We need an electric cargo drone that takes off and lands vertically but flies on a wing in between. Our customers run parcels and medical supplies between depots with no runway, in hill country and out to islands. It has to lift 50 kg and weigh no more than 170 kg at take-off with that load. It should stay up for an hour and cruise at 100 km/h or better. The hold has to take a box 1.2 m long, 250 mm wide and 150 mm high, tied down with ordinary 25 mm straps. Two people should be able to take the cargo off and put the next lot on without tools.

Crews bring it to site in a long van, so no piece may be over 3.5 m. It also goes into low storage bays, so keep it under 1.2 m high when it stands ready to fly. Two people should have it together in ten minutes. It flies in rain and stands in full summer sun. One failed control actuator mustn't cost us the aircraft. Anyone loading must be able to make every motor dead from outside, without opening anything up.

We'll build about 60 a year. I'd like the airframe to cost no more than €20,000 each, leaving out motors, batteries and avionics. That figure matters: it's what lost us the last tender. How you make it, and who makes it, is up to you.

# The design

**What the brief turns into**

1. **Size for 190 kg, although the limit is 170.** The mass estimate is 140 kg empty, with batteries and cables, so 50 kg of cargo gives 190 kg, or 1,864 N. Wing, rotors and supply are sized for that, and the overrun is reported below. With 2.9 m² of wing and drooped ailerons it should stall near 90 km/h. At a top speed of 124 km/h it can then pull (124/90)² = 1.9 g. The other cases are 1.7 g on the rotors and 3 g on landing.

2. **Four lift rotors and two separate cruise propellers.** Hover draws about 340 A at 103.6 V, or 35 kW. Two packs of 45 Ah hold 9.3 kWh, so a pure multirotor would last 16 minutes, not an hour. Tilting rotors would save two motors, but each tilt joint would have to carry up to 800 N, and one jam could lose the aircraft. Fixed rotors need no joint, and their controllers park them along the booms in cruise.

**Lifting and pushing**

3. **Lift drives.** Each rotor must hold 1,864/4 = 466 N on average. A 1,143 mm rotor gives 460 N at 3,300 rpm for 22 N·m, and the motor is rated at 23 N·m. At 40 N·m the four give 3,200 N, or 1.7 g. The rotor's 76 N·m tilting moment, over bearings 42 mm apart, loads each by 1.8 kN.

4. **Cruise drives.** Each has 5 N·m at 5,500 rpm, or 2.9 kW. They sit on the ribs at the wing joints, so their leads stay in the centre section. The front rotor discs pass about 50 mm ahead of the propellers. A turning blade comes within 69 mm of the ground, less the sag, and one that strikes can throw splinters at the crew. So controllers and Hall sensors like the rotors' hold the propellers level, and the autopilot frees them only from 10 m above the pad.

**A wing that fits a van**

5. **Split the wing at the ribs that carry the cruise motors.** A half wing with its spar end is 3,158 mm long. Each main spar slides 522 mm into a socket tube through the pod, and a spring plunger locks it. A bolted flange would put the bending moment through screws.

6. **Step the main spar.** At 1.9 g the outer wing lifts about 1,340 N, 1.15 m beyond the socket: 1,540 N·m. A 55 x 2.4 tube (5,000 mm³) then sees 308 MPa, before relief from the wing's own weight. In the pod the 60 x 2.3 socket bears the moment alone, 0.47 m further in: 2,170 N·m, or 375 MPa. 7075-T6 yields near 500 MPa; 6061-T6, near 275, would fail. A 55 mm tube can't run to the end, where the wing is 53 mm thick, so 40 mm and 25 mm tubes follow.

7. **Formed plastic skins, not carbon laminate.** Carbon would be lighter. But each aircraft has 22 large shells, 1,320 a year, and each would need laying and curing by hand. Vacuum-formed polycarbonate needs one simple mould per shape and a short cycle. The €20,000 aim decides this, and mass pays for it. Spruce stringers support the upper wing skins. Skins are bonded at 45 °C, so that they stay taut in the sun.

**Booms and a low tail**

8. **One tube per boom carries rotors, legs and tail.** The front rotor's 800 N acts 825 mm ahead of the pylon: 660 N·m, or 155 MPa in a 55 x 2 tube. The rear one's 370 N·m puts some 260 MPa on the edge of the cable hole, still under yield. Four M5 screws join each boom to the wing.

9. **An inverted V with its peak cut off.** Panels at 40° from booms 2,110 mm apart would meet at 1,190 mm, and the section's own thickness would use up the last 10 mm. A flat bridge at 986 mm keeps the top at 1,000 mm.

10. **Two control surfaces per panel, each with its own servo.** At 124 km/h, with full dynamic pressure (730 Pa) on an aileron of 720 x 95 mm acting at half its depth, the hinge moment is 2.4 N·m. A ruddervator needs 1.3 N·m. The servos give 4 N·m, through a 1:1 linkage.

**Cargo and power**

11. **A container that hangs on four pins.** A hatch in the pod would make crews load around the batteries. Here, two people take a grip each and pull four plungers. At 3 g, 60 kg puts 440 N on each 8 mm pin, or 9 MPa in shear. The container is free after 26 mm of drop. It has 53 mm under its skids, less about 15 mm of sag. Its loaded rim may sink about 1 mm at mid-length, so the seal is soft foam, 5 mm thick and squeezed by 1.5 mm. At 20 kPa on 4.2 m of rim, 1.6 mm thick, that adds some 130 N to the lift, shared by two.

12. **Two packs, either able to feed a short hover.** Each has its own contactor and a 400 A fuse, above the 340 A needed. A plug on the lid breaks both contactor coils, so pulling it cuts all six motors. A socket on the flank charges both packs in place.

**Making 60 a year**

- Skins and container shells: polycarbonate, vacuum-formed, then routed or drilled where they need openings. Their sides have draft, and they part at the rim or the leading edge.
- Frames and most ribs: plywood, laser-cut, so their edges are square and follow the narrower of their two faces.
- Keel and straps: 5052 sheet, cut and bent. Control surface skins: 5052 sheet, rolled.
- Hinge ribs, hangers, container rails and motor plates: 6061 sheet, laser-cut.
- Spars and booms: drawn 7075 tube, sawn, and jig-drilled where pins go.
- Pylons, collars, clamps and root ribs: 6061, milled. Legs and couplings: 6061, turned.
- Tips and tail fairings: PETG, printed, since they carry little load.
- Seals: rubber and foam, laser-cut without tooling.
- Bought: motors, rotors, controllers, servos, packs, connectors, avionics, plungers and fasteners.

**Leads**

- Power and signals cross each wing joint in one floating connector and reach the boom through another between the pylons.
- Motor leads run on top of the boom tube. Tail leads enter the tube at 1,410 mm from the nose and run on inside it.

**Assembly and service**

1. Join keel and frames; fit the electrics, then the lock collars and spar sockets; close with belly, deck, lid and rear hatch.
2. Thread ribs and pylons on the spars; pin the pylons and root ribs; add control surfaces and stringers; bond the skins.
3. Pin clamps and motor posts on the boom tubes; add shells, motors and legs.
4. Join the tail panels through the bridge.
5. On site: take off the lid over the wing locks, slide in the wings, let the plungers drop in and refit the lid; bolt on the booms, plug in the tail and fit its two locking screws.
6. Fit packs, front hatch and container. At first assembly the rotors and propellers go on last.

With the front hatch, two straps and their own screws off, the packs slide forward and lift out. Servos come out through taped covers.

**Check against the brief**

- 50 kg within 170 kg: **missed**. It takes off at an estimated 190 kg; within 170 kg it carries 30 kg. At least 37 kg must come off, as the second lift rotors asked for below add 17 kg or more. Carbon shells may break the €20,000 and can't save that alone, since the plastic ones weigh only some 20 kg in all: would the buyer take 207 kg or more, or at most 13 kg of cargo? Wing, rotors and supply are sized for 190 kg, so the heavier aircraft means sizing them again.
- One hour: **to be tested**. Three minutes of hover use 1.8 kWh, which leaves about 8 kW on average for the rest if the packs are emptied.
- Cruise of 100 km/h: **to be tested**; 115 km/h is estimated.
- Hold: **met**, 1,436 x 280 x 170 mm for 1,200 x 250 x 150. The strap slots in the floor lie just inside the edges of a box 250 mm wide, so the straps have to be threaded before it goes in.
- Cargo change by two people without tools: **missed**. No tool is needed, but each lifts some 360 N near the ground, the weight of 37 kg, where ISO 11228-1 allows 25 kg at best. It needs a lifting trolley that takes the container by its ends, as only some 38 mm is free under the skids.
- Longest piece: **met**, 3,158 mm of 3,500.
- Height: **met**, 1,000 mm of 1,200.
- Ten-minute assembly: **to be tested**. It takes two plungers, the eight M4 screws of the lid over them, eight M5 screws with a blanking plug over each, and two M6 screws. The container adds four plungers; packs that travel apart add 13 screws, with their straps and hatch.
- Rain and sun: **to be tested**.
- Hill country: **not shown**. Thin air raises hover power and stall speed; the buyer must name the highest pad.
- One failed actuator: **missed** in hover, where the lift rotors also steer and losing one loses the aircraft. In cruise it's **to be tested**; each panel keeps its second surface.
- Motors dead from outside: **met**, by one plug that opens both packs' contactors. One welded shut would leave all six live, so a weld alarm has to be added.
- 60 a year: **met** in the choice of processes, none of which needs hard tooling. The hours for 1,320 shells a year have yet to be worked out.
- €20,000 airframe: **not costed**. Formed skins, sawn tube and laser-cut ribs serve it. It must be priced before release.

Weak spots, all still open:

- Losing a lift rotor in hover loses the aircraft: the balanced pair left gives 1,600 N against 1,864 N. Each boom end needs a second lift rotor with its own motor, controller, fuse and leads, sized to hold the aircraft level after one failure; with drives like the first, that adds 4 x 4.3 = 17 kg before leads and mounts. It has to hang under the boom, where the legs stand in its disc, so they must move in between the front and rear discs; stance and ground clearance are then to be checked.
- At 190 kg the rear lift motors run just over their rating in hover. The centre of gravity, at 1,060 mm, lies 32 mm behind the middle of the rotors, so each rear rotor holds 484 N, which takes 23.1 N·m against 23. At 170 kg it would take 20.7. The second lift rotors asked for above would share this load.
- A cruise propeller whose controller fails can still turn down to 69 mm above the ground, less the sag, and throw splinters if it strikes. So it needs a flat pad, and the crew must stand clear. To remove the hazard, these drives need their own contactor, open on the pad, and a detent that holds the blades level.
- Buckling of the upper wing skins is unproven. A wing must be loaded to 1.9 g on the ground before any flies.

The model below doesn't have the second lift rotors, the moved legs or the saving of 37 kg. These, the other open points and the wing's load test hold up its release.

design.py (build123d, millimetres) builds the pieces and their assembly, and ends with product, the parts list, where each made piece names the folder of its shop programs. Its other words: bodies: what moves as one, the first standing still; joins: how the copies of a body hold; joints: a tree, each at 0 in the pose drawn; loops: pins that close a linkage; cables: drawn only; order: each copy with the way it comes from, and how far; show: about six seconds of the product at work; carries: the load of its use; yearly: how many are made in a year; spec: the ratings, loads, sizes and flows of such a product; drives: what moves each axis; tools: tool points with their payload; balances: it walks, flies, swims or balances. Part 1 of 5:

FILE: design.py
"""Electric lift-plus-cruise cargo drone, 170 kg class.

Stations: x aft from the nose, y to the right wing, z up from the feet. Airframe pieces are drawn at their x stations.

Loads: 1.9 g in flight (stall at top speed), 1.7 g on the rotors, 3 g on landing. The spars then bear 290 MPa, under 0.6 of yield.
Every screw has a locking patch on its thread or a nylon-insert nut; the patches aren't drawn."""

import math
from functools import cache

from build123d import *


SPAN, LENGTH = 6540, 2974
BOND = 0.15  # bond line between a skin and what carries it
RIM = 0.09  # half the bond line between two half shells
SEAT = 0.1  # play on the diameter of a bonded, machined seat
TUBE_SEAT, BORE_SEAT = 0.3, 0.4  # the same on a precision-drawn tube, and in one: room for its scatter of 0.2 and for the bond line
DOWEL_D, DOWEL_HOLE, LEAD_IN = 4, 4.05, 0.5  # pins that set station and angle of what is bonded on a tube; chamfer of a bore
CUT_SEAT = 0.2  # play on the diameter of a bonded, laser-cut seat
CLEAR = {3: 3.4, 4: 4.5, 5: 5.5, 6: 6.6}  # clearance holes
PITCH = {3: 0.5, 4: 0.7, 5: 0.8, 6: 1.0, 8: 1.25, 16: 1.5}
PLY, SEAM_PLY = 6, 12  # frames, and frames under a seam
RIB_T, FLOOR_PLY = 4, 6
SEAM = 1.2  # gap between two covers
SEAL_T, SEAL_W, HATCH_RIM = 1.5, 6, 1  # flat seals, and how far the hatches stand off the belly's rim
WASHER_T, WASHER_SET = 1, 0.8  # sealing washers, free and squeezed
CLINCH, CLINCH_SHANK = {3: (4.2, 6.3, 1.5), 4: (5.4, 7.9, 2), 5: (6.4, 8.7, 3), 6: (8.8, 11, 4)}, 2.2  # clinch nuts: hole, body, height

# Pod. Rows: x, half width, height from the rim, fullness
WING_Z, POD_WALL, HATCH_WALL = 378, 2, 1.6
POD_TOP = ((0, 45, 6, 2.2), (12, 88, 19, 2.2), (50, 130, 37, 2.4), (140, 172, 59, 2.8), (330, 210, 84, 3.4), (600, 230, 104, 3.4), (930, 236, 116, 3.4),
           (1230, 233, 110, 3.4), (1550, 224, 90, 3.4), (1810, 208, 60, 3.0), (1965, 172, 36, 2.5), (2030, 133, 25, 2.3), (2060, 88, 16, 2.2), (2070, 45, 5, 2.2))
POD_BOTTOM = tuple((x, half, deep, n) for (x, half, *_), deep, n in zip(
    POD_TOP, (8, 25, 54, 80, 91, 92, 92, 92, 92, 91, 72, 44, 22, 7), (2.2, 2.2, 2.6, 3.8, 6, 5.5, 5.5, 5.5, 5.5, 6, 3.6, 2.5, 2.2, 2.2)))  # underside
DECK_X = (850, 1520)  # seams of the two hatches
RING_X, CRADLE_X = (DECK_X[0] + (SEAM + PLY) / 2, DECK_X[1] - (SEAM + PLY) / 2), (450, 1740)
SHELF_X, SHELF_Z, SHELF_STUD = (130, 292), 366, 14
NOSE_FRAME_X = 175
DIMPLE_R, DIMPLE_SLOPE = 9, 42
PITOT_D, PITOT_Y, PITOT_Z, PITOT_L = 8, 150, 392, 205
STATIC_X, STATIC_D = 48, 1  # ring of static holes
FLAG_X, FLAG_W, FLAG_L = 8, 32, 120
ARM_X, ARM_Z, ARM_D, ARM_PLAY = 1462, 472, 16, 0.25
# Bay in the deck over the electrics, and its lid: from x, to x, half width
BAY, LID = (866, 1504, 135), (854, 1516, 158)
LID_GAP, LID_TAPE, LID_SCREWS_X, LID_SCREW_Y, WELL_NUT_D = 0.8, 1.2, (895, 1090, 1280, 1475), 147, 8
# Fittings on the belly's right flank (x, hole), and under the centre wing (x, y)
FLANK_FITTINGS, FLANK_Z, FITTING_L, FITTING_PLAY = {"Charge socket": (1616, 22), "Master switch": (1648, 16)}, 349, 24, 0.25
RADIO_AERIALS, TRANSPONDER_AERIAL, BREATHER_AT, STEM_D, STEM_L = ((1340, -530), (1340, 530)), (1352, 350), (1352, -350), 10, 7

# Keel and what it carries
KEEL_X, KEEL_HALF, KEEL_Z, KEEL_TOP, KEEL_HUMP = (300, 1825), 172, 300, 398, 452
KEEL_T, KEEL_BEND = 2.5, 3
FLOOR_Z = KEEL_Z + KEEL_T
KEEL_HOLES_X, KEEL_HOLE_Z, KEEL_HOLE_D = (380, 465, 550, 635, 720, 950, 1430, 1630, 1715), 349, 54
COAX_HOLE_X, SERVICE_HOLE_X = KEEL_HOLES_X[-3:-1]
CABLE_WINDOW, TRIM_T = (1100, 1267, 348, 420, 10), 2  # from x, to x, from z, to z, corner
FLOOR_WINDOWS_X, FLOOR_WINDOW = (550, 670, 790, 915), (90, 110)
STRAP_X, STRAP_W, STRAP_TOP, STRAP_SCREW_Z = (590, 810, 1370, 1560), 36, 438.5, 388
POST_Y, ANTENNA_HOLE_Y = 150, 40
STRAP_HOLES_Y = (-POST_Y, -ANTENNA_HOLE_Y, 0, ANTENNA_HOLE_Y, POST_Y)
# Hatch screws: x, y, height of the spacer's foot, its length
FRONT_POSTS = (*((265, y, SHELF_Z + PLY, 60) for y in (-POST_Y, POST_Y)), *((STRAP_X[0], y, STRAP_TOP, 25) for y in (-POST_Y, POST_Y)), (STRAP_X[1], 0, STRAP_TOP, 45))
REAR_POSTS = (*((STRAP_X[3], y, STRAP_TOP, 12) for y in (-POST_Y, POST_Y)), *((1812, y, FLOOR_Z, 125) for y in (-115, 115)))
PACK, PACK_X, PACK_Y, PACK_SLIDE = (490, 163, 130), 730, 83, 140  # puts the centre of gravity at 30% of the mean chord
PACK_FOOT, PACK_SCREW_Y, PACK_NOSE = (20, 4), 55, 8
PACK_GRIPS_X, PACK_GRIP, GRIP_BAR = (-200, 150), (70, 110, 34), (18, 8)
DOCK, DOCK_SCREWS_Y, DOCK_GUIDE_Y = (20, 140, 60), (-45, 45), 55
# The dock's contacts stand one above the other on its middle plane, so both docks are wired alike: height, diameter
DOCK_PINS = {"monitor": (8, 5), "auxiliary": (17, 7), "minus": (32, 10), "plus": (50, 10)}
DOCK_X = PACK_X + PACK[0] / 2 + PACK_NOSE + 1
PAD_T = 5
FEED_Y, FEED_Z = 138, 19
BAR, BAR_X, INSULATOR_H = (92, 72, 5), (1130, 1232), 25
BAR_BRANCH_X, BAR_LUG_Y, BAR_FEED_X, MINUS_FEED_TURN = (-15, 7, 29), 27, -37, 45
FUSE, FUSE_PITCH, FUSE_BLADE_T = (28, 16, 10), 51, 1.5  # bolt-down fuses of the six branches
LUG_T, LUG_L, LUG_D = 2, 32, 11
GUARD, GUARD_LIFT, GUARD_STUD = (236, 222, 1.5), 16, 12
FOOT_T, FOOT_L = 3, 14  # screwed feet of the cased units
# Cased units on the keel: size, places (x, y, turn)
UNITS = {"Pack fuse": ((64, 30, 32), [(1295, k * FEED_Y, 0) for k in (-1, 1)]), "Contactor": ((64, 64, 56), [(1380, k * 45, 0) for k in (-1, 1)]),
         "Converter": ((96, 70, 32), [(1470, k * 122, 0) for k in (-1, 1)]), "Radio": ((70, 56, 24), [(1764, -56, 90)]), "Transponder": ((50, 40, 18), [(1764, 56, 90)])}
PILOT, PILOT_AT, PILOT_HOLES, DAMPER_H = (84, 56, 26), (1480, 0), (96, 44), 10
BOARD, BOARD_X, BOARD_HOLES, BOARD_LIFT, PCB_T = (170, 150, 2.4), 1645, (160, 140), 10, 1.6
# Sockets on the interface board
BOARD_PLUGS = {**{f"{hand} {name}": (x, k * y) for hand, k in (("left", -1), ("right", 1))
                  for name, x, y in (("supply", -54, 66), ("wing", 0, 66), ("contactor", -76, 45), ("cruise", -56, 36), ("pack", -76, 20))},
               "autopilot": (-50, 0), "arming": (22, 0), "master": (48, 66), "radio": (74, -34), "transponder": (74, 34)}

# Container
BOX_Z, BOX_WALL = 312, 1.6
BOX_ROWS = ((52, 30, 8, 2.2), (66, 76, 40, 2.3), (110, 132, 104, 2.6), (200, 174, 178, 3.3), (330, 206, 223, 4.2), (520, 221, 248, 4.7), (805, 229, 254, 5),
            (1050, 229, 254, 5), (1295, 226, 254, 5), (1600, 218, 250, 4.7), (1810, 205, 234, 4.2), (1925, 176, 198, 3.3), (1985, 128, 124, 2.6), (2012, 72, 42, 2.3), (2022, 30, 8, 2.2))
BOX_SEAMS = (805, 1295)
CARGO_HALF, CARGO_Z, BOX_FRAME_TOP = 140, 110, 274
SKID, SKID_Y, DRAINS_X, DRAIN_D, LIMBER_Y = (520, 20, 5), 55, (850, 1250), 8, 85
GRIP, GRIP_WALL, GRIP_TOP = (44, 120), 3, 142  # hand holds under bow and stern
GUNWALE_W, GUNWALE_T = 20, 5
BOX_SEAL_T, BOX_SEAL_SET, BOX_SEAL_LAP = 5, 1.5, 1.5
LATCH_X, LATCH_Z = (320, 1800), 248
PLUNGER_D, PLUNGER_THREAD, PLUNGER_REACH, PLUNGER_STROKE, PLUNGER_L, PLUNGER_HOLE, KNOB_D = 8, 16, 16, 8, 13, 24, 32
LATCH_BUSH_D, LATCH_SPIGOT_D = 24, 20
HANGER_T, HANGER_W, HANGER_END, HANGER_SCREWS_Z, HANGER_SLOT = 5, 30, 12, (325, 360), (38, 9)
HANGER_Y = KEEL_HALF + HANGER_T / 2
BOX_WALLS_X = (LATCH_X[0] + (HANGER_W + PLY) / 2 + 1, LATCH_X[1] - (HANGER_W + PLY) / 2 - 1)  # they rise between the hangers, which guide the pins to their slots
# The hangers leave through two notches: from x, to x, width, depth. The container is free after 26 of drop, and has 53, less 15 that the standing aircraft sags
BOX_DROP, BOX_NOTCH = 45, (1880, 1960, 16, 54)
RAIL_T, RAIL_H, RAIL_END, RAIL_SLOT = 4, 32, 18, 9
RAIL_Y = KEEL_HALF + HANGER_T + 1

# It lies on the parting plane of the pod, with no incidence
WING_X, ROOT_CHORD, TIP_X, TIP_Y = 910, 540, 960, 3090
WING_THICK, WING_CAMBER, WING_WALL, SWEEP = 0.165, 0.27, 1.5, 4
JOINT_Y, NACELLE_T, NACELLE_PROUD = 632, 20, 2.5
CENTRE_Y, ROOT_Y = JOINT_Y - NACELLE_T / 2 - BOND, JOINT_Y + NACELLE_T / 2 + 1
POD_SIDE, FLARE_Y, FLARE = 236, 400, 14  # the chord grows by FLARE at each end, from FLARE_Y in to the pod
# Root fillet: y, swell of the section, and how closely the row follows the pod's flank
ROOT_FILLET = ((176, 19, 0.9), (196, 19, 1), (212, 19, 1), (223, 18.2, 1), (231, 15.6, 1), (236, 11.6, 1), (241, 7.6, 1), (248, 4.2, 1), (258, 1.8, 1), (272, 0.5, 0.9), (292, 0, 0.65),
               (320, 0, 0.35), (356, 0, 0.1), *((FLARE_Y + 50 * k, 0, 0) for k in range(7)))
SKIRT, OVERRUN, BLUNT = 8, 8, 0.45  # how far rooms reach past rim and trailing edge; half the trailing edge of solid pieces
SPAR_X, SPAR_Z, REAR_X, REAR_Z = 1060, 19, 1290, 17
# Tubes: diameter, wall, from y, to y
MAIN_SOCKET, REAR_SOCKET = (60, 2.3, 1 - ROOT_Y, ROOT_Y - 1), (30, 2.3, 1 - ROOT_Y, ROOT_Y - 1)
INNER_SPAR, MIDDLE_SPAR, OUTER_SPAR, REAR_SPAR = (55, 2.4, 120, 1700), (40, 2, 1450, 2400), (25, 1.5, 2200, 3115), (25, 2, 500, 1095)
RING_L = 30
WING_LOCK_Y, LOCK_T, LOCK_HOLE = 146, 24, PLUNGER_D + 0.5
COLLAR_SIDE, COLLAR_BOLTS = 74, 60  # squares of the wing lock collar, and of its bolts in the keel's wall
CENTRE_RIBS_Y, RIBS_Y = (420, 570), dict(zip("ABCDEFGHIJKL", (815, 985, 1150, 1320, 1490, 1680, 1865, 2060, 2260, 2465, 2670, 2880)))
ROOT_RIB_T, ROOT_HUB_D, ROOT_HUB_L = 6, 63, 30  # the hub passes the booms' torque, 400 N m, at 2.8 MPa in its bond
ROOT_DOWEL_Y = ROOT_Y + (ROOT_RIB_T + ROOT_HUB_L) / 2
# Stringers under the upper skin: width and depth, ends, and places as parts of the chord. With them it buckles at 0.29% of strain, and bears 0.25% at 1.9 g
STRINGER, STRINGER_Y, STRINGERS_AT = (6, 10), (655, 3075), (0.125, 0.215, 0.36, 0.455, 0.545, 0.635)
NOSE_LAP, TAIL_NOSE_LAP, NOSE_WALL, WEB_X, WEB_T = 24, 16, 1, -20, 3  # strips behind the seam of the nose; webs ahead of the hinges
PLUG_X, PLUG_Z, PLUG, PLUG_HOLE, PLUG_BACK = 1182, 26, (136, 28), 75, 12
PLUG_FLANGE, PLUG_FRONT, PLUG_PINS, SOCKET_PLATE = (160, 28), 7, 10, (176, 44, 5)
POWER_PINS_X, SIGNAL_PINS_X = [PLUG_X + x for x in (-24, -12, 12, 24)], 50
BLISTER_X, BLISTER_Y, BLISTER_D, BLISTER_H, BLISTER_STEM = 1118, 1410, 60, 27, (16, 10)
TIP_ROWS = ((3130, 968, 1276, 0), (3170, 988, 1274, 1), (3210, 1030, 1274, 3), (3245, 1105, 1278, 7), (3263, 1180, 1283, 11), (SPAN / 2, 1235, 1287, 13))  # y, nose, tail, rise
SPIGOT = 10
LAMP_AT, LENS_D, LENS_L, LENS_ROOM, LAMP_BOARD_D = (1014, 3175, 4), 22, 13, (19, 9), 18

# Control surfaces
FLAP_CHORD, FLAP_T, FLAP_RIB_T, FLAP_END = 95, 0.5, 4, 3
AILERON_Y, AILERON_Z, AILERON_PITCH, AILERON_R, AILERON_RANGE = 1200, 12.9, 720, 16.5, 20
AILERON_TILT, AILERON_DROOP = 3.5, 4.3  # of the hinge ribs, and of the aileron against them
RUDDER_S, RUDDER_PITCH, RUDDER_R, RUDDER_RANGE = 85, 390, 12, 25
RUDDER_PLUG_X = 12
COVE = 10  # the skins end this far ahead of the hinge
HINGE_T, HINGE_D, BUSH_D, FLAP_SPAR_X, FLAP_SPAR_D, FLAP_SPAR_WALL = 4, 5, 7, -80, 20, 1.5
AILERON_SPAR = (-70, 2 * AILERON_PITCH + 50)  # along the hinge
SERVO, SERVO_X, SERVO_AXIS_X, SERVO_HOLES, SERVO_LUG = (40, 20, 43), -135, -125, (48, 10), 2.5  # standard 40 x 20 servo
HORN_L, HORN_X, BALL_W, BALL_D = 45, (6, 24), 6, 6.5
LINK_W = FLAP_END + FLAP_RIB_T + BALL_W / 2
SERVO_BAY, COVER_LAP, COVER_T, COVER_TAPE = (-168, -100, 3, 75), 8, 0.8, 1.1  # opening under each servo: from x, to x, and along the hinge

# Booms
BOOM_Y, BOOM_Z, BOOM_WALL, BOOM_END = 1055, 305, 1.5, 2086
BOOM_TOP = ((46, 8, 8, 2), (54, 27, 32, 2), (76, 48, 66, 2.4), (118, 67, 94, 3.6), (180, 75, 99, 5.5), (240, 69, 94, 4.2), (310, 55, 74, 3), (390, 50, 60, 3), (640, 50, 56, 3),
            (860, 50, 54, 3), (1010, 50, 50, 3), (1180, 50, 58, 3), (1440, 50, 58, 3), (1680, 50, 58, 3), (1750, 55, 72, 3), (1815, 69, 93, 4.2), (1875, 75, 99, 5.5),
            (1935, 68, 91, 4), (2005, 49, 57, 2.5), (BOOM_END, 33, 32, 2.1), (2125, 22, 21, 2), (2140, 7, 7, 2))
BOOM_BOTTOM = tuple((x, half, deep, n) for (x, half, *_), deep, n in zip(
    BOOM_TOP, (6, 19, 31, 41, 44, 44, 42, 40, 40, 40, 40, 40, 40, 40, 41, 43, 43, 42, 38, 32, 21, 7), (2, 2, 2.2, 2.4, 2.5, 2.5, 2.9, *[3.4] * 7, 2.9, 2.5, 2.5, 2.4, 2.3, 2.1, 2, 2)))
BOOM_TUBE, BOOM_CABLE_X, BOOM_CABLE_D = (55, 2, 130, BOOM_END), 1410, 22
FORMER_X = (290, 720, 1470, 1765)
MOTOR_X, MOTOR_Z, LEG_X, ESC_X = (180, 1875), 74, (555, 1575), (500, 1630)
CLAMP_T, CLAMP_FLAT, CLAMP_HOLE_Y, CLAMP_WALL = 12, 35, 20, 3.5
LEG_HOLE_X, ESC_HOLE_X, PYLON_BOLT_X, PYLON_EAR = 25, 80, (1005, 1325), 22
BOOM_SOCKET, BOOM_SOCKET_HOLE_X, BOOM_PLUG_HOLE_X, PYLON_ARCH = (136, 27, 16), 80, 55, 22  # connector between the pylons
CLAMP_X = sorted({*PYLON_BOLT_X, *(x + k * reach for places, reach in ((LEG_X, LEG_HOLE_X), (ESC_X, ESC_HOLE_X), ([PLUG_X], BOOM_SOCKET_HOLE_X)) for x in places for k in (-1, 1))})
PYLON_WINDOW = (965, 1348, 55)  # from x, to x, width
POST_X, POST_WINDOW, PLATE_D, PLATE_T, PLATE_BORE, SINK_D = 34, (19, 34, 53), 100, 6, 36, 13.6
ESC, ESC_FLANGE, ESC_FINS, ESC_SOCKET = (176, 56, 22), 4, 14, (4, 30, 14)
BOLT_WAY_D, MOTOR_WAY_D = 11, 12  # ways for the key to the pylon bolts and the motor screws
LEG_SOCKET_D, LEG_SOCKET_L, LEG_SEAT, LEG_D, LEG_SPIGOT_D, LEG_FOOT_D, FOOT_H = 80, 36, 8, 48, 40, 32, 18
LEG_L = BOOM_Z - CLAMP_FLAT - LEG_SOCKET_L - FOOT_H
LEG_BORES, FOOT_THREAD, HEAD_ROOM = ((34, 140), (28, 205)), 16, 10  # bores: diameter, depth

# Drives: diameter, height, teeth, bearing (bore, outside, width), thread, base circle, hub circle, pilot.
# The lift motor stands 25 deep in its boom. Its stack of 48 gives 23 N m at 23 kPa in the air gap; its bearings, 6005 and 42 apart, take 1.8 kN from the rotor's 76 N m in transition
LIFT_MOTOR, CRUISE_MOTOR = (126, 70, 36, (25, 47, 12), 6, 80, 40, 12), (86, 62, 24, (12, 28, 8), 5, 60, 30, 10)
BASE_ANGLES, HUB_ANGLES = (60, 120, 240, 300), (45, 135, 225, 315)
LIFT_HUB, CRUISE_HUB, HUB_PLATE_T = (64, 22, 35), (48, 16, 30), 4  # diameter, height, length of the screws
# Blades: radius, chord, thickness, twist. A lift rotor hovers with 460 N at 3300 rpm and 22 N m, and gives 800 N at 4300 rpm and 40 N m
BLADE_CAMBER = 0.04
LIFT_BLADE = ((18, 40, 13, 0), (60, 50, 13, 10), (110, 72, 11, 20), (180, 88, 10, 19), (280, 86, 8, 14), (390, 72, 6, 10), (490, 54, 4.5, 8), (545, 38, 3.4, 7), (571, 20, 2.4, 7))
CRUISE_BLADE = ((13, 26, 12, 0), (30, 26, 12, 8), (50, 30, 11, 22), (85, 44, 9, 38), (130, 50, 7, 32), (190, 45, 5.5, 23), (250, 34, 4, 18), (295, 24, 3, 15), (317, 14, 2.2, 14))
CRUISE_X, CRUISE_Z, CRUISE_ANGLE = 866, 8, 90  # the blades are parked level
FORK_D, FORK_T, FORK_L, FORK_CHEEK, FORK_HALF, FORK_BOLT, FORK_BORE = 80, 6, 42, 8, 28, (26, 18), 20
CRUISE_ESC, CRUISE_ESC_X, CRUISE_ESC_HOLE = (72, 32, 24), 988, 29
LEAD_SLOT, LEAD_PITCH, LEAD_D, LEAD_SEAL_X = 18, 5.2, 4.5, (897, 917)  # way of the cruise motor's leads
HALL_D, HALL_Y = 3, 5.1  # its Hall lead, and how far outboard of the others it runs

# Tail: s runs up the panel from the tube's axis
TAIL_X, TAIL_TOP_X, TAIL_Z, TAIL_ANGLE, TAIL_THICK, TAIL_WALL = 2543, 2748, 986, 40, 0.12, 1.2
TAIL_L = (TAIL_Z - BOOM_Z) / math.sin(math.radians(TAIL_ANGLE))
BRIDGE_HALF = BOOM_Y - TAIL_L * math.cos(math.radians(TAIL_ANGLE))
ELBOW, ELBOW_R, SPAR_END = 50, 65, 28  # the spars end this far from the corner
TAIL_SPAR, JOINER, JOINER_LEG, SPAR_FOOT_L = (FLAP_SPAR_D, 1.8), (16, 3), 100, 36  # diameter and wall
PANEL_S = (40, TAIL_L - ELBOW)
TAIL_SPAR_X = LENGTH - FLAP_CHORD + FLAP_SPAR_X
TAIL_SPAR_S = (-17, TAIL_L - SPAR_END)
TAIL_RIBS_S, TAIL_CABLES_X, TAIL_CABLE_D = (280, 700), (LENGTH - FLAP_CHORD + SERVO_X, 2700), 8
SLEEVE_S, SLEEVE_L, GROMMET_Z, GROMMET_L = 19, 30, 22, 6  # bushes in the cable holes of the tubes
TAIL_TRIM = 4  # cut from the scarf of the tail's skins
TAIL_TUBE, ROOT_R = (45, 2, 2010, 2840), 27
COUPLING_X, COUPLING_FLANGE, COUPLING_BORE, TAIL_LOCK_X = 1964, (60, 8), 35, 1990
TAIL_PLUG_D, TAIL_PLUG_L, TAIL_SOCKET_L, TAIL_SOCKET_SCREW_X = 40, 12, 30, 1941
TAIL_LOCK, TAIL_LOCK_SEAT, TAIL_LOCK_WAY = 6, 34.5, 16  # thread, its face from the axis, hole in the shell

CENTRED_UP, CENTRED_DOWN = (Align.CENTER, Align.CENTER, Align.MIN), (Align.CENTER, Align.CENTER, Align.MAX)
SIDES = (-1, 1)


def sin(degrees):
    return math.sin(math.radians(degrees))


def cos(degrees):
    return math.cos(math.radians(degrees))


def tan(degrees):
    return math.tan(math.radians(degrees))


def circle_of(diameter, angles):
    return [(diameter / 2 * cos(a), diameter / 2 * sin(a)) for a in angles]


def corners_of(length, width):
    return [(i * length / 2, j * width / 2) for i in SIDES for j in SIDES]


# ---------------------------------------------------------------- lofted bodies


def curve(points):
    return Edge.make_spline(points, parameters=list(range(len(points))))


def eased(rows):
    """The rows, and one more between each two, on curves that never overshoot them."""
    steps = [math.dist(a[:3], b[:3]) for a, b in zip(rows, rows[1:])]
    rates = [[(v - u) / h for u, v in zip(a, b)] for a, b, h in zip(rows, rows[1:], steps)]
    slopes = [rates[0], *([2 * p * q / (p + q) if p * q > 0 else 0 for p, q in zip(a, b)] for a, b in zip(rates, rates[1:])), rates[-1]]
    out = []
    for k, h in enumerate(steps):
        out += [rows[k], [(a + b) / 2 + h * (p - q) / 8 for a, b, p, q in zip(rows[k], rows[k + 1], slopes[k], slopes[k + 1])]]
    return [*out, rows[-1]]


def arch(x, half, high, n, side):
    """Half a section from rim to rim. Its sides lean in, for draft."""
    lean, points = min(0.06 * high, 0.3 * half), []
    for angle in range(0, 181, 9):
        r = (abs(cos(angle)) ** n + abs(sin(angle)) ** n) ** (-1 / n)
        points.append(Vector(x, (half - lean * r * sin(angle)) * r * cos(angle), side * high * r * sin(angle)))
    return points


def skirted(edge, side):
    """Closes an arch by a skirt that reaches past its rim."""
    a, b = edge @ 0, edge @ 1
    out, down = (b - a).normalized() * SKIRT / 8, Vector(0, 0, -side * SKIRT)
    return Wire([edge, *Wire.make_polygon([b, b + out + down, a - out + down, a], close=False).edges()])


def sunk(grid, depth):
    """A grid of points, moved in along its normals."""
    near = lambda items, k: (items[max(k - 1, 0)], items[min(k + 1, len(items) - 1)])
    return [[point - (near(row, j)[1] - near(row, j)[0]).cross(near(grid, i)[1][j] - near(grid, i)[0][j]).normalized() * depth for j, point in enumerate(row)] for i, row in enumerate(grid)]


@cache
def hull(rows, side, wall=0):
    """Half a body, above or below z = 0. With a wall: the room inside it."""
    grid, past_rim = sunk([arch(*row, side) for row in eased(rows)], side * wall), Vector(0, 0, side * 0.4)
    for i, x in ((0, rows[0][0] + wall), (-1, rows[-1][0] - wall)):
        grid[i] = [Vector(x, p.Y, p.Z) for p in grid[i]]
    body = Solid.make_loft([skirted(curve([row[0] - past_rim, *row[1:-1], row[-1] - past_rim]), side) for row in grid])
    return body if wall else body.split(Plane.XY, Keep.TOP if side > 0 else Keep.BOTTOM)


def lining(room, side, x, thick):
    """Edge (y, z) of a frame that is bonded into this room at x, from rim to rim."""
    skin = room.faces().sort_by(SortBy.AREA)[-1]
    reach = lambda at, way: min((p - Vector(at, 0, 0)).length for p, _ in skin.find_intersection_points(Axis((at, 0, 0), way)) if (p - Vector(at, 0, 0)).dot(way) > 0)
    half, high = reach(x, Vector(0, 1, side * 0.01)), reach(x, Vector(0, 0, side))
    ways = [Vector(0, half * cos(a), side * high * sin(max(a, 0.5))).normalized() for a in range(0, 91, 6)]
    edge = [way * min(reach(x + k * thick / 2, way) for k in SIDES) for way in ways]
    edge = [Vector(p.Y, p.Z) for p in edge] + [Vector(-p.Y, p.Z) for p in edge[-2::-1]]
    return [p + Vector(0, side * RIM) for p in inset(edge, -side * 0.55 * BOND)]


def inset(points, depth):
    """A line of points, moved to its right."""
    along = [(points[min(k + 1, len(points) - 1)] - points[max(k - 1, 0)]).normalized() for k in range(len(points))]
    return [p + Vector(t.Y, -t.X) * depth for p, t in zip(points, along)]


def closed(*edges):
    """The face within these edges, with straight lines between their ends."""
    lines = [Edge.make_line(a @ 1, b @ 0) for a, b in zip(edges, (*edges[1:], edges[0]))]
    face = Face(Wire([e for pair in zip(edges, lines) for e in pair]))
    return face if face.normal_at().Z > 0 else -face


def stretch(x0, x1):
    """All that lies between two stations."""
    return Solid.make_box(x1 - x0, SPAN, 2000, Plane((x0, -SPAN / 2, -1000)))


def foil(shape, side, out=0, upto=None, steps=14):
    """One side (x, z) of an aerofoil, moved outward by out. shape: nose, chord, thickness, camber."""
    nose, chord, thick, camber = shape
    last = math.sqrt((upto - nose) / chord) if upto else 1

    def height(u):
        x = u * u
        return chord * (camber * x * (1 - x) * (1 - 0.45 * x) + side * 5 * thick * (0.2969 * u - 0.126 * x - 0.3516 * x**2 + 0.2843 * x**3 - 0.1036 * x**4))  # NACA four-digit thickness

    points = []
    for u in (last * k / steps for k in range(steps + 1)):
        along = Vector(2 * u * chord, (height(u + 1e-5) - height(u - 1e-5)) / 2e-5).normalized()
        points.append(Vector(nose + chord * u * u, height(u)) + Vector(-along.Y, along.X) * side * out)
    return points


def skin_z(shape, x, side):
    """Height of an aerofoil's upper or lower face at x."""
    return foil(shape, side, upto=x)[-1].Y


def on_skin(shape_at, x, y, side):
    """A point of the upper or lower face of a panel, and its outward normal."""
    point = lambda u, v: Vector(u, v, skin_z(shape_at(v), u, side) + side * RIM)
    return point(x, y), (point(x + 1, y) - point(x - 1, y)).cross(point(x, y + 1) - point(x, y - 1)).normalized() * side


def half_foil(shape, y, wall, side, room=False):
    """Section of an upper or lower skin at y: its outside, or the room under it. The skins are scarfed at the trailing edge."""
    if room:
        return skirted(curve([Vector(p.X, y, p.Y) for p in foil(shape, side, -wall, sum(shape[:2]) + OVERRUN)]), side)
    edge = curve([Vector(p.X, y, p.Y) for p in foil(shape, side)])
    return Wire([edge, Edge.make_line(edge @ 1, edge @ 0)])


def profile(shape, out=0, upto=None):
    """A whole aerofoil in the XY plane: the outside with a blunt trailing edge, or a rib that ends at upto."""
    lift = lambda k: RIM * (k > 0) + (0 if upto else BLUNT * (k / 14) ** 10)
    top, bottom = ([p + Vector(0, side * lift(k)) for k, p in enumerate(foil(shape, side, out, upto))] for side in (1, -1))
    return closed(curve(top[:0:-1] + bottom))


def upright(face, y, z=0):
    """Stands a profile up at the span station y."""
    return face.moved(Pos(0, y, z) * Rot(90, 0, 0))


def wing_section(y):
    nose = WING_X + (TIP_X - WING_X) * (y - ROOT_Y) / (TIP_Y - ROOT_Y)
    return nose, WING_X + ROOT_CHORD - (y - ROOT_Y) * tan(SWEEP) - nose, WING_THICK, WING_CAMBER


def centre_section(y):
    flare = FLARE * max((FLARE_Y - y) / (FLARE_Y - POD_SIDE), 0) ** 2
    return WING_X - flare, ROOT_CHORD + 2 * flare, WING_THICK, WING_CAMBER


def tail_section(s):
    nose = TAIL_X + (TAIL_TOP_X - TAIL_X) * s / PANEL_S[1]
    return nose, LENGTH - nose, TAIL_THICK, 0


def bridge_section(_):
    return tail_section(PANEL_S[1])


def panel(shape_at, span, wall, side, room=False):
    """Half a straight panel. Its room runs on past both ends."""
    root, tip = span[0] - 60 * room, span[1] + 60 * room
    return Solid.make_loft([half_foil(shape_at(y), y, wall, side, room) for y in (root, (root + tip) / 2, tip)])


def pod_side(x, z, side):
    """y of the pod's flank."""
    rows = eased(POD_TOP if side > 0 else POD_BOTTOM)
    a, b = next((a, b) for a, b in zip(rows, rows[1:]) if x < b[0])
    _, half, high, n = (u + (v - u) * (x - a[0]) / (b[0] - a[0]) for u, v in zip(a, b))
    up = max(side * z, 0) / high
    return (half - 0.06 * high * up) * (1 - up**n) ** (1 / n)


@cache
def centre_wing(side, room=False):
    """Right and left half, with the fillet that runs into the pod."""
    grid = []
    for y, swell, hug in ROOT_FILLET:
        shape = centre_section(max(y, POD_SIDE))
        plain, swollen = (foil(shape, side, out, sum(shape[:2]) + OVERRUN, steps=28) for out in (0, swell))
        points = [p + (q - p) * (1 - ((p.X - shape[0]) / shape[1]) ** 16) for p, q in zip(plain, swollen)]
        grid.append([Vector(p.X, y + hug * (pod_side(p.X, p.Y, side) - POD_SIDE), p.Y) for p in points])
    grid = [[Vector(row[0].X, row[0].Y, -side * 0.05), *row[1:]] for row in sunk(grid, side * POD_WALL * room)]
    right = Solid.extrude(Face.make_surface_from_array_of_points(grid, tol=0.01, min_deg=3, max_deg=3), (0, 0, -side * 150))
    if not room:
        right = right.split(Plane.XY, Keep.TOP if side > 0 else Keep.BOTTOM).split(Plane.XZ.offset(-CENTRE_Y), Keep.TOP)
    return right, right.mirror(Plane.XZ)


def dimples(seats, room=False):
    """Flat seats (x, y, z, radius) sunk into the top of the pod."""
    drop, cones = HATCH_WALL * room, []
    for x, y, z, radius in seats:
        radius += drop * tan(DIMPLE_SLOPE / 2)
        rings = [(radius + up / tan(DIMPLE_SLOPE), z - WING_Z - RIM - drop + up) for up in (0, 15, 30)]
        cones.append(Solid.make_loft([Wire([Edge.make_three_point_arc((x + k * r, y, h), (x, y + k * r, h), (x - k * r, y, h)) for k in SIDES]) for r, h in rings]))
    return cones


def post_seats(posts):
    return [(x, y, z + length + HATCH_WALL, DIMPLE_R) for x, y, z, length in posts]


@cache
def lid_screws(out=0):
    """Points on the deck, or on a surface so far outside it, and the deck's normals there."""
    deck, skin = (hull(POD_TOP, 1, -k).faces().sort_by(SortBy.AREA)[-1] for k in (0, out))
    feet = [deck.find_intersection_points(Axis((x, k * LID_SCREW_Y, 0), (0, 0, 1)))[0] for x in LID_SCREWS_X for k in SIDES]
    ways = [(point, normal if normal.Z > 0 else -normal) for point, normal in feet]
    return [(min((p for p, _ in skin.find_intersection_points(Axis(point, way))), key=lambda p: (p - point).length), way) for point, way in ways]


def hinge_plane(side=1):
    """Plan of the aileron hinge: x aft, y along the hinge, from the first hinge rib."""
    return Pos(sum(wing_section(AILERON_Y)[:2]) - FLAP_CHORD, side * AILERON_Y, 0) * Rot(0, 0, side * SWEEP)


def flap_spar_x(y):
    return sum(wing_section(y)[:2]) - FLAP_CHORD + FLAP_SPAR_X * cos(AILERON_TILT) / cos(SWEEP)


def window(x0, x1, y0, y1, radius):
    """A rounded rectangle between these limits."""
    face = Face.make_rect(x1 - x0, y1 - y0, Plane(((x0 + x1) / 2, (y0 + y1) / 2, 0)))
    return face.fillet_2d(radius, face.vertices())


def rounded(radius, *corners):
    """A polygon, given anticlockwise, with rounded corners."""
    face = Face(Wire.make_polygon(corners))
    return face.fillet_2d(radius, face.vertices())


def rib_window(shape, x0, x1, above, below, radius=6.5):
    """A window in a rib that keeps so far from the upper and the lower face of the wing."""
    return rounded(radius, *((x, skin_z(shape, x, -1) + below) for x in (x0, x1)), *((x, skin_z(shape, x, 1) - above) for x in (x1, x0)))


def bay(out=0):
    return window(BAY[0] - out, BAY[1] + out, -BAY[2] - out, BAY[2] + out, 20 + out)


def servo_bay(w, out=0):
    x0, x1, w0, w1 = SERVO_BAY
    return window(x0 - out, x1 + out, w + w0 - out, w + w1 + out, 6 + out / 2)


def disc(x, y, diameter):
    return Face(Wire.make_circle(diameter / 2, Plane((x, y, 0))))


def through(faces):
    """Cutters along z."""
    return [Solid.extrude(face.moved(Pos(0, 0, -300)), (0, 0, 600)) for face in faces]


def flap_cuts(at, pitch, side):
    """The bay of two control surfaces and, in the lower skin, the openings under their servos."""
    openings = [servo_bay(k * pitch) for k in (0, 1) if side < 0]
    return [face.moved(at) for face in (window(-COVE, FLAP_CHORD + 14, 0, 2 * pitch, 3.5), *openings)]


def wing_cuts(side):
    x0, x1, wide = PYLON_WINDOW
    if side < 0:
        return [*flap_cuts(hinge_plane(), AILERON_PITCH, side), window(x0 + 20, x1 - 3, BOOM_Y - wide / 2, BOOM_Y + wide / 2, 4)]
    bolts = [disc(x, BOOM_Y + k * CLAMP_HOLE_Y, BOLT_WAY_D) for x in PYLON_BOLT_X for k in SIDES]
    return [*flap_cuts(hinge_plane(), AILERON_PITCH, side), disc(BLISTER_X, BLISTER_Y, BLISTER_STEM[0] + 0.4), *bolts]


RUDDER_PLANE = Pos(LENGTH - FLAP_CHORD, RUDDER_S, 0)


def tail_cuts(side):
    return flap_cuts(RUDDER_PLANE, RUDDER_PITCH, side)


def boom_cuts(side):
    if side < 0:
        ways = [disc(x + dx, y, MOTOR_WAY_D) for x in MOTOR_X for dx, y in circle_of(LIFT_MOTOR[5], BASE_ANGLES)]  # they also drain the boom
        return [*(disc(x, 0, LEG_SOCKET_D + 1) for x in LEG_X), *(disc(x, 0, TAIL_LOCK_WAY) for x in (TAIL_LOCK_X, TAIL_SOCKET_SCREW_X)), *ways]
    x0, x1, wide = PYLON_WINDOW
    coolers = [window(x - ESC[0] / 2 - 1, x + ESC[0] / 2 + 1, -ESC[1] / 2 - 1, ESC[1] / 2 + 1, 5) for x in ESC_X]
    return [*(disc(x, 0, LIFT_MOTOR[0] + 5) for x in MOTOR_X), *coolers, window(x0, x1, -wide / 2, wide / 2, 4)]


def hanger_slot(x, y):
    return window(x - HANGER_SLOT[0] / 2, x + HANGER_SLOT[0] / 2, y - HANGER_SLOT[1] / 2, y + HANGER_SLOT[1] / 2, 4.2)


def belly_cuts():
    return [*(hanger_slot(x, k * HANGER_Y) for x in LATCH_X for k in SIDES), *(disc(x, y, STEM_D + FITTING_PLAY) for x, y in (*RADIO_AERIALS, TRANSPONDER_AERIAL, BREATHER_AT))]


@cache
def flank_spot(x):
    """A point on the belly's right flank, and its normal."""
    flank = hull(POD_BOTTOM, -1).faces().sort_by(SortBy.AREA)[-1]
    point, normal = max(flank.find_intersection_points(Axis((x, 0, FLANK_Z - WING_Z), (0, 1, 0))), key=lambda hit: hit[0].Y)
    return point, normal if normal.Y > 0 else -normal


def grip_opening(end, out=0):
    """Plan of the hand hold outside the container's bow wall (0) or stern wall (1)."""
    x = BOX_WALLS_X[end] + SIDES[end] * ((PLY + GRIP[0]) / 2 + GRIP_WALL + BOND)
    return window(x - GRIP[0] / 2 - out, x + GRIP[0] / 2 + out, -GRIP[1] / 2 - out, GRIP[1] / 2 + out, 6 + out)


def stern_notches():
    x0, x1, wide, _ = BOX_NOTCH
    return [window(x0, x1, k * HANGER_Y - wide / 2, k * HANGER_Y + wide / 2, 7) for k in SIDES]


def bores(spots, diameter):
    """Short cutters at these points, along their normals."""
    return [Solid.make_cylinder(diameter / 2, 16, Plane(point - way * 8, z_dir=way)) for point, way in spots]


# ---------------------------------------------------------------- pod


def pod_cover(x0, x1, seats, winged=False):
    with BuildPart() as room:
        add(hull(POD_TOP, 1, POD_WALL if winged else HATCH_WALL))
        if winged:
            add(list(centre_wing(1, room=True)))
        else:
            add(dimples(seats, room=True), mode=Mode.SUBTRACT)
    with BuildPart() as cover:
        add(hull(POD_TOP, 1))
        if winged:
            add(list(centre_wing(1)))
        else:
            add(dimples(seats), mode=Mode.SUBTRACT)
        add(room.part, mode=Mode.SUBTRACT)
        add(stretch(x0, x1), mode=Mode.INTERSECT)
        if not winged:
            split(bisect_by=Plane.XY.offset(HATCH_RIM))
    return cover.part, room.part


@cache
def front_cover():
    return pod_cover(-10, DECK_X[0] - SEAM / 2, post_seats(FRONT_POSTS))


@cache
def middle_cover():
    return pod_cover(DECK_X[0] + SEAM / 2, DECK_X[1] - SEAM / 2, [], winged=True)


@cache
def rear_cover():
    return pod_cover(DECK_X[1] + SEAM / 2, LENGTH, post_seats(REAR_POSTS))


def make_front_hatch():
    with BuildPart() as hatch:
        add(front_cover()[0])
        add(through(disc(x, y, CLEAR[5]) for x, y, *_ in FRONT_POSTS), mode=Mode.SUBTRACT)
        with BuildSketch(Plane.YZ):
            with Locations(*[(k * PITOT_Y, PITOT_Z - WING_Z - RIM) for k in SIDES]):
                Circle((PITOT_D + CUT_SEAT) / 2)
        extrude(amount=NOSE_FRAME_X, mode=Mode.SUBTRACT)
    return hatch.part


def make_deck():
    """Top of the pod and of the centre wing."""
    with BuildPart() as deck:
        add(middle_cover()[0])
        add([*through([bay()]), *bores(lid_screws(), WELL_NUT_D)], mode=Mode.SUBTRACT)
    return deck.part


ARM_SEAT = [(ARM_X, 0, ARM_Z, 15)]


@cache
def lid_room():
    return hull(POD_TOP, 1, -LID_GAP).cut(*dimples(ARM_SEAT, room=True))


def make_lid():
    """Over fuses, busbars, avionics and wing locks."""
    with BuildPart() as lid:
        add(hull(POD_TOP, 1, -LID_GAP - HATCH_WALL))
        add(dimples(ARM_SEAT), mode=Mode.SUBTRACT)
        add(lid_room(), mode=Mode.SUBTRACT)
        with Locations((LID[0], 0, 0)):
            Box(LID[1] - LID[0], 2 * LID[2], 200, align=(Align.MIN, Align.CENTER, Align.MIN), mode=Mode.INTERSECT)
        add([*through([disc(ARM_X, 0, ARM_D + ARM_PLAY)]), *bores(lid_screws(), CLEAR[4])], mode=Mode.SUBTRACT)
    return lid.part


def make_rear_hatch():
    with BuildPart() as hatch:
        add(rear_cover()[0])
        add(through(disc(x, y, CLEAR[5]) for x, y, *_ in REAR_POSTS), mode=Mode.SUBTRACT)
    return hatch.part


SEAM_SEAL_X = (DECK_X[0] + (SEAM - SEAL_T) / 2, DECK_X[1] - (SEAM - SEAL_T) / 2)


def hatch_seal(x0, x1):
    """Bonded on the belly's rim. The hatch squeezes it by a fifth."""
    rim = hull(POD_BOTTOM, -1).faces().filter_by(Plane.XY).sort_by(SortBy.AREA)[-1]
    flank = rim.edges().sort_by(SortBy.LENGTH)[-2:].sort_by(Axis.Y)[-1]
    outside = sorted((flank @ (a / 720 + 0.375 * (1 - cos(a))) for a in range(0, 181, 4)), key=lambda p: p.X)
    with BuildPart() as seal:
        with BuildSketch():
            for points, mode in ((outside, Mode.ADD), (inset(outside, SEAL_W), Mode.SUBTRACT)):
                add(closed(curve([(p.X, p.Y) for p in points]), curve([(p.X, -p.Y) for p in points[::-1]])), mode=mode)
        extrude(amount=SEAL_T)
        add(stretch(x0, x1), mode=Mode.INTERSECT)
    return seal.part


def make_front_seal():
    return hatch_seal(-10, SEAM_SEAL_X[0] - SEAL_T / 2)


def make_rear_seal():
    return hatch_seal(SEAM_SEAL_X[1] + SEAL_T / 2, LENGTH)


def seam_seal(x):
    """Bonded on an end of the deck and its ring. The edge of the hatch squeezes it by a fifth."""
    outside = lining(hull(POD_TOP, 1), 1, x, SEAL_T)
    inside = [Vector(p.X, max(p.Y, outside[0].Y)) for p in inset(outside, -SEAL_W)]
    with BuildPart() as seal:
        with BuildSketch():
            add(closed(curve(outside), curve(inside[::-1])))
        extrude(amount=SEAL_T / 2, both=True)
    return seal.part


def make_front_seam_seal():
    return seam_seal(SEAM_SEAL_X[0])


def make_rear_seam_seal():
    return seam_seal(SEAM_SEAL_X[1])


@cache
def belly_room():
    return hull(POD_BOTTOM, -1, POD_WALL).fuse(*centre_wing(-1, room=True))


def make_belly():
    """Underside of the pod and of the centre wing."""
    with BuildPart() as belly:
        add(hull(POD_BOTTOM, -1))
        add(list(centre_wing(-1)))
        add(belly_room(), mode=Mode.SUBTRACT)
        add(through(belly_cuts()), mode=Mode.SUBTRACT)
        for x, hole in FLANK_FITTINGS.values():
            add(bores([flank_spot(x)], hole + FITTING_PLAY), mode=Mode.SUBTRACT)
    return belly.part


def pod_frame(x, ring, top=38):
    """A frame round the keel: a ring at an end of the deck, or a cradle in the belly."""
    bottom = curve(lining(hull(POD_BOTTOM, -1, POD_WALL), -1, x, PLY)[::-1])
    half = KEEL_HALF + SEAT
    with BuildPart() as frame:
        with BuildSketch():
            add(closed(curve(lining(hull(POD_TOP, 1, POD_WALL), 1, x, PLY)), bottom) if ring else closed(bottom))
            add(window(-half, half, KEEL_Z - WING_Z - SEAT, top, 4), mode=Mode.SUBTRACT)
            if ring:
                with Locations((0, top - 8)):
                    Ellipse(KEEL_HALF - 8, 36, mode=Mode.SUBTRACT)
        extrude(amount=PLY / 2, both=True)
    return frame.part


def make_front_ring():
    """The packs slide through it."""
    return pod_frame(RING_X[0], ring=True, top=60)


def make_rear_ring():
    return pod_frame(RING_X[1], ring=True)


def make_front_cradle():
    return pod_frame(CRADLE_X[0], ring=False)


def make_rear_cradle():
    return pod_frame(CRADLE_X[1], ring=False)


def make_nose_frame():
    """Stiffens the hatch and carries the probes."""
    with BuildPart() as frame:
        with BuildSketch():
            add(closed(curve(lining(hull(POD_TOP, 1, HATCH_WALL), 1, NOSE_FRAME_X, PLY))))
            with Locations(*[(k * PITOT_Y, PITOT_Z - WING_Z) for k in SIDES]):
                Circle((PITOT_D + CUT_SEAT) / 2, mode=Mode.SUBTRACT)
            Ellipse(125, 40, mode=Mode.SUBTRACT)
            Rectangle(600, 2 * SEAL_T + 1, mode=Mode.SUBTRACT)
        extrude(amount=PLY / 2, both=True)
    return frame.part


def make_nose_shelf():
    """Carries the hatch's front spacers."""
    skin = hull(POD_BOTTOM, -1, POD_WALL).faces().sort_by(SortBy.AREA)[-1]
    stations = [SHELF_X[0] + (SHELF_X[1] - SHELF_X[0]) * k / 16 for k in range(17)]
    edge = [(x, max(p.Y for p, _ in skin.find_intersection_points(Axis((x, 0, SHELF_Z - WING_Z + RIM), (0, 1, 0)))) - 0.05) for x in stations]
    with BuildPart() as shelf:
        with BuildSketch():
            add(closed(curve([(x, -y) for x, y in edge]), curve(edge[::-1])))
            add(window(SHELF_X[0] + 25, SHELF_X[1] - 25, -120, 120, 30), mode=Mode.SUBTRACT)
            with Locations(*[(x, y) for x, y, *_ in FRONT_POSTS[:2]]):
                Circle(CLEAR[5] / 2, mode=Mode.SUBTRACT)
        extrude(amount=PLY)
    return shelf.part


def channel(half, high, thick, bend):
    """Section (y, z) of a bent U that stands on z = 0."""
    with BuildSketch() as u:
        add(window(-half, half, 0, 2 * high, bend + thick))
        add(window(thick - half, half - thick, thick, 2 * high - thick, bend), mode=Mode.SUBTRACT)
        Rectangle(2 * half, 2 * high, mode=Mode.INTERSECT)
    return u.sketch


def unit_screws(name):
    (length, *_), places = UNITS[name]
    reach = (length + FOOT_L) / 2
    return [(x + k * reach * cos(turn), y + k * reach * sin(turn)) for x, y, turn in places for k in SIDES]


def bar_places():
    return Pos(BAR_X[0], 0, 0), Pos(BAR_X[1], 0, 0) * Rot(0, 0, 180)


def insulator_spots():
    return [tuple((at * Pos(x, 0, 0)).position)[:2] for at in bar_places() for x in BAR_BRANCH_X[::2]]


def pack_screws():
    return [(PACK_X - (PACK[0] + PACK_FOOT[0]) / 2, j * PACK_Y + k * PACK_SCREW_Y) for j in SIDES for k in SIDES]


def fuse_posts():
    """Where the plus leads of the six branches are screwed to their fuses."""
    return [(BAR_X[1] - x, k * (BAR_LUG_Y + FUSE_PITCH)) for x in BAR_BRANCH_X for k in SIDES]


def dock_screws():
    return [(DOCK_X + DOCK[0] + FOOT_L / 2, side * (PACK_Y + y)) for side in SIDES for y in DOCK_SCREWS_Y]


def cable_window(out=0):
    x0, x1, z0, z1, corner = CABLE_WINDOW
    return window(x0 - out, x1 + out, z0 - KEEL_Z - out, z1 - KEEL_Z + out, corner + out)


def collar_bolts():
    """About the axis of the main socket."""
    return corners_of(COLLAR_BOLTS, COLLAR_BOLTS)


def keel_floor_threads():
    """x, y and thread."""
    return [*((x, y, 4) for name in UNITS for x, y in unit_screws(name)), *((x, y, 6) for x, y in insulator_spots() + fuse_posts()), *((x, y, 5) for x, y, *_ in REAR_POSTS[2:]),
            *((x, y, 6) for x, y in pack_screws()), *((x, y, 4) for x, y in dock_screws()),
            *((PILOT_AT[0] + x, PILOT_AT[1] + y, 3) for x, y in corners_of(*PILOT_HOLES)), *((BOARD_X + x, y, 3) for x, y in corners_of(*BOARD_HOLES))]

def make_keel():
    """Carries packs, electrics and container, and hangs on the spar sockets."""
    top, hump = KEEL_TOP - KEEL_Z, KEEL_HUMP - KEEL_Z
    with BuildPart() as keel:
        with BuildSketch(Plane.YZ.offset(KEEL_X[0])):
            add(channel(KEEL_HALF, hump, KEEL_T, KEEL_BEND))
        extrude(amount=KEEL_X[1] - KEEL_X[0])
        with BuildSketch(Plane.XZ):
            Polygon((KEEL_X[0], top), (SPAR_X - 190, top), (SPAR_X - 80, hump), (KEEL_X[0], hump), align=None)
            Polygon((REAR_X + 58, top), (KEEL_X[1], top), (KEEL_X[1], hump), (REAR_X, hump), align=None)
            add([cable_window(), *(disc(x, KEEL_HOLE_Z - KEEL_Z, KEEL_HOLE_D) for x in KEEL_HOLES_X)])
            add([disc(x, WING_Z + z - KEEL_Z, d + TUBE_SEAT) for x, z, d in ((SPAR_X, SPAR_Z, MAIN_SOCKET[0]), (REAR_X, REAR_Z, REAR_SOCKET[0]))])
            add([disc(SPAR_X + x, WING_Z + SPAR_Z + z - KEEL_Z, CLEAR[6]) for x, z in collar_bolts()])
            add([disc(x, z - KEEL_Z, CLEAR[5]) for x in LATCH_X for z in HANGER_SCREWS_Z])
            add([disc(x, STRAP_SCREW_Z - KEEL_Z, CLINCH[5][0]) for x in STRAP_X])
        extrude(amount=KEEL_HALF, both=True, mode=Mode.SUBTRACT)
        with BuildSketch():
            with Locations(*[(x, k * PACK_Y) for x in FLOOR_WINDOWS_X for k in SIDES]):
                RectangleRounded(*FLOOR_WINDOW, 20)
            with Locations(*[(BAR_X[0] - 12, k * 85) for k in SIDES]):
                RectangleRounded(120, 100, 20)
            with Locations((BOARD_X, 0)):
                RectangleRounded(120, 250, 20)
            add([disc(x, y, CLINCH[d][0]) for x, y, d in keel_floor_threads()])
        extrude(amount=KEEL_T, mode=Mode.SUBTRACT)
    return keel.part


def make_strap():
    """Holds the packs down, and carries spacers or the antenna."""
    drop = STRAP_TOP - STRAP_SCREW_Z
    with BuildPart() as strap:
        with BuildSketch(Plane.YZ):
            add(channel(KEEL_HALF + KEEL_T, drop + 10, KEEL_T, KEEL_BEND))
        extrude(amount=STRAP_W / 2, both=True)
        add(through(disc(0, y, CLINCH[5][0]) for y in STRAP_HOLES_Y), mode=Mode.SUBTRACT)
        with BuildSketch(Plane.XZ):
            add(disc(0, drop, CLEAR[5]))
        extrude(amount=2 * KEEL_HALF, both=True, mode=Mode.SUBTRACT)
    return strap.part


def make_pack_pad():
    with BuildPart() as pad:
        with BuildSketch():
            RectangleRounded(STRAP_W - 4, 2 * POST_Y + 24, 4)
            add([disc(0, y, 9) for y in STRAP_HOLES_Y[::2]], mode=Mode.SUBTRACT)
        extrude(amount=PAD_T)
    return pad.part


def make_hanger():
    """Reaches down through the belly to a plunger of the container."""
    with BuildPart() as hanger:
        with BuildSketch():
            add(window(-HANGER_W / 2, HANGER_W / 2, -HANGER_END, HANGER_SCREWS_Z[1] - LATCH_Z + HANGER_END, 10))
            SlotOverall(LOCK_HOLE + 1.5, LOCK_HOLE + 0.1, mode=Mode.SUBTRACT)  # takes up the scatter of the rails
            add([disc(0, z - LATCH_Z, 5) for z in HANGER_SCREWS_Z], mode=Mode.SUBTRACT)
        extrude(amount=HANGER_T / 2, both=True)
    return hanger.part


def bar_threads():
    return [(x, k * BAR_LUG_Y) for x in (*BAR_BRANCH_X, BAR_FEED_X) for k in SIDES]


def make_busbar():
    with BuildPart() as bar:
        with BuildSketch():
            RectangleRounded(*BAR[:2], 6)
            add([disc(x, y, CLINCH[6][0]) for x, y in bar_threads()], mode=Mode.SUBTRACT)
            add([disc(x, 0, CLEAR[6]) for x in BAR_BRANCH_X[::2]], mode=Mode.SUBTRACT)
        extrude(amount=BAR[2])
    return bar.part


def make_busbar_guard():
    """Keeps fingers and tools off the bars."""
    with BuildPart() as guard:
        with BuildSketch():
            RectangleRounded(*GUARD[:2], 8)
            add([disc(x - sum(BAR_X) / 2, y, CLEAR[6]) for x, y in insulator_spots()], mode=Mode.SUBTRACT)
        extrude(amount=GUARD[2])
    return guard.part


def make_interface_board():
    with BuildPart() as board:
        with BuildSketch():
            Rectangle(*BOARD[:2])
            add([disc(x, y, 3.2) for x, y in corners_of(*BOARD_HOLES)], mode=Mode.SUBTRACT)
        extrude(amount=BOARD[2])
    return board.part


def make_pitot_flag():
    with BuildPart() as flag:
        with BuildSketch():
            Circle(PITOT_D / 2 + 3)
            Polygon((-2, 0), (-2, -FLAG_L), (2, -FLAG_L), (2, 0), align=None)
            Circle((PITOT_D + 2 * BOND) / 2, mode=Mode.SUBTRACT)
        extrude(amount=FLAG_W)
        with BuildSketch(Plane.YZ):
            Polygon((-FLAG_L, FLAG_W), (-FLAG_L, FLAG_W - 14), (-FLAG_L / 2, FLAG_W), align=None)
        extrude(amount=3, both=True, mode=Mode.SUBTRACT)
    return flag.part


# ---------------------------------------------------------------- container


def box_shell(x0, x1, cuts, latch_x=None, notches=()):
    with BuildPart() as shell:
        add(hull(BOX_ROWS, -1))
        add(hull(BOX_ROWS, -1, BOX_WALL), mode=Mode.SUBTRACT)
        add(stretch(x0 + SEAM / 2, x1 - SEAM / 2), mode=Mode.INTERSECT)
        add(through(cuts), mode=Mode.SUBTRACT)
        if latch_x:
            with BuildSketch(Plane.XZ):
                add(disc(latch_x, LATCH_Z - BOX_Z + RIM, PLUNGER_HOLE))
            extrude(amount=300, both=True, mode=Mode.SUBTRACT)
        for notch in notches:
            extrude(notch, amount=BOX_NOTCH[3], both=True, mode=Mode.SUBTRACT)
    return shell.part


def make_container_bow():
    return box_shell(0, BOX_SEAMS[0], [grip_opening(0)], LATCH_X[0])


def make_container_tub():
    return box_shell(*BOX_SEAMS, [disc(x, 0, DRAIN_D) for x in DRAINS_X])


def make_container_stern():
    return box_shell(BOX_SEAMS[1], LENGTH, [grip_opening(1)], LATCH_X[1], stern_notches())


def box_grip(end):
    """A cup over a hand hold, bonded to the shell and the end wall. One person at each end lifts the container until the pins drop in, or eases them to draw them."""
    top = GRIP_TOP - BOX_Z
    with BuildPart() as cup:
        extrude(grip_opening(end, GRIP_WALL).moved(Pos(0, 0, top)), amount=-100)
        extrude(grip_opening(end).moved(Pos(0, 0, top - GRIP_WALL)), amount=-100, mode=Mode.SUBTRACT)
        add(hull(BOX_ROWS, -1, BOX_WALL + BOND), mode=Mode.INTERSECT)
    return cup.part


def make_bow_grip():
    return box_grip(0)


def make_stern_grip():
    return box_grip(1)


def make_skid():
    """The container stands and slides on two, under its frames."""
    with BuildPart() as skid:
        with BuildSketch():
            SlotOverall(*SKID[:2])
        extrude(amount=SKID[2])
    return skid.part


def waterline(body, z):
    """Plan of a body at this height."""
    return section(body, Plane.XY.offset(z), mode=Mode.PRIVATE).face().moved(Pos(0, 0, -z))


def make_container_seal():
    """Stretched round the belly and bonded. It roofs the slot above the container, whose rim squeezes it by 1.5, and may sink by 1 under load."""
    outside, inside = waterline(hull(BOX_ROWS, -1, -BOX_SEAL_LAP), -1), waterline(hull(POD_BOTTOM, -1), BOX_Z + BOX_SEAL_T - BOX_SEAL_SET - 0.5 - WING_Z)
    with BuildPart() as seal:
        with BuildSketch():
            add(outside)
            add(inside, mode=Mode.SUBTRACT)
        extrude(amount=BOX_SEAL_T)
    return seal.part


def make_gunwale():
    """Lies on the frames and is bonded along the shells, whose rim it keeps straight under the cargo's weight."""
    plan = waterline(hull(BOX_ROWS, -1, BOX_WALL + BOND / 2), BOX_FRAME_TOP - BOX_Z + RIM)
    with BuildPart() as gunwale:
        with BuildSketch(Plane.XY.offset(-GUNWALE_T / 2)):
            add(plan)
            add(plan.moved(Pos(0, -GUNWALE_W)), mode=Mode.SUBTRACT)
        extrude(amount=GUNWALE_T)
        add(stretch(BOX_WALLS_X[0] - PLY / 2, BOX_WALLS_X[1] + PLY / 2), mode=Mode.INTERSECT)
    return gunwale.part


def box_frame(x, wall):
    """An end wall of the hold, or an open frame under a seam."""
    thick, top, floor = PLY if wall else SEAM_PLY, BOX_FRAME_TOP - BOX_Z, CARGO_Z - BOX_Z
    edge = lining(hull(BOX_ROWS, -1, BOX_WALL), -1, x, thick)
    limber_z = min(edge, key=lambda p: abs(p.X - LIMBER_Y)).Y
    with BuildPart() as frame:
        with BuildSketch():
            add(closed(curve(edge)))
            Rectangle(600, -2 * top, mode=Mode.SUBTRACT)
            Rectangle(2 * (RAIL_Y + RAIL_T / 2), 2 * BOX_NOTCH[3], mode=Mode.SUBTRACT)  # passes under the hangers
            add([disc(k * LIMBER_Y, limber_z, 12) for k in SIDES], mode=Mode.SUBTRACT)  # lets water run to the drains
            with Locations(*[(k * (RAIL_Y - SEAT + RAIL_SLOT / 2), LATCH_Z - BOX_Z) for k in SIDES]):
                Rectangle(RAIL_SLOT, RAIL_H + CUT_SEAT, mode=Mode.SUBTRACT)
            if wall:
                with Locations((0, floor + FLOOR_PLY / 2)):
                    Rectangle(CARGO_HALF + CUT_SEAT, FLOOR_PLY + CUT_SEAT, mode=Mode.SUBTRACT)  # mortise for the floor
            else:
                Polygon((-CARGO_HALF - 1, floor), (CARGO_HALF + 1, floor), (RAIL_Y - 10, floor + 50), (RAIL_Y - 10, 0), (10 - RAIL_Y, 0), (10 - RAIL_Y, floor + 50), align=None, mode=Mode.SUBTRACT)
        extrude(amount=thick / 2, both=True)
    return frame.part


def make_bow_wall():
    return box_frame(BOX_WALLS_X[0], wall=True)


def make_stern_wall():
    return box_frame(BOX_WALLS_X[1], wall=True)


def make_bow_frame():
    return box_frame(BOX_SEAMS[0], wall=False)
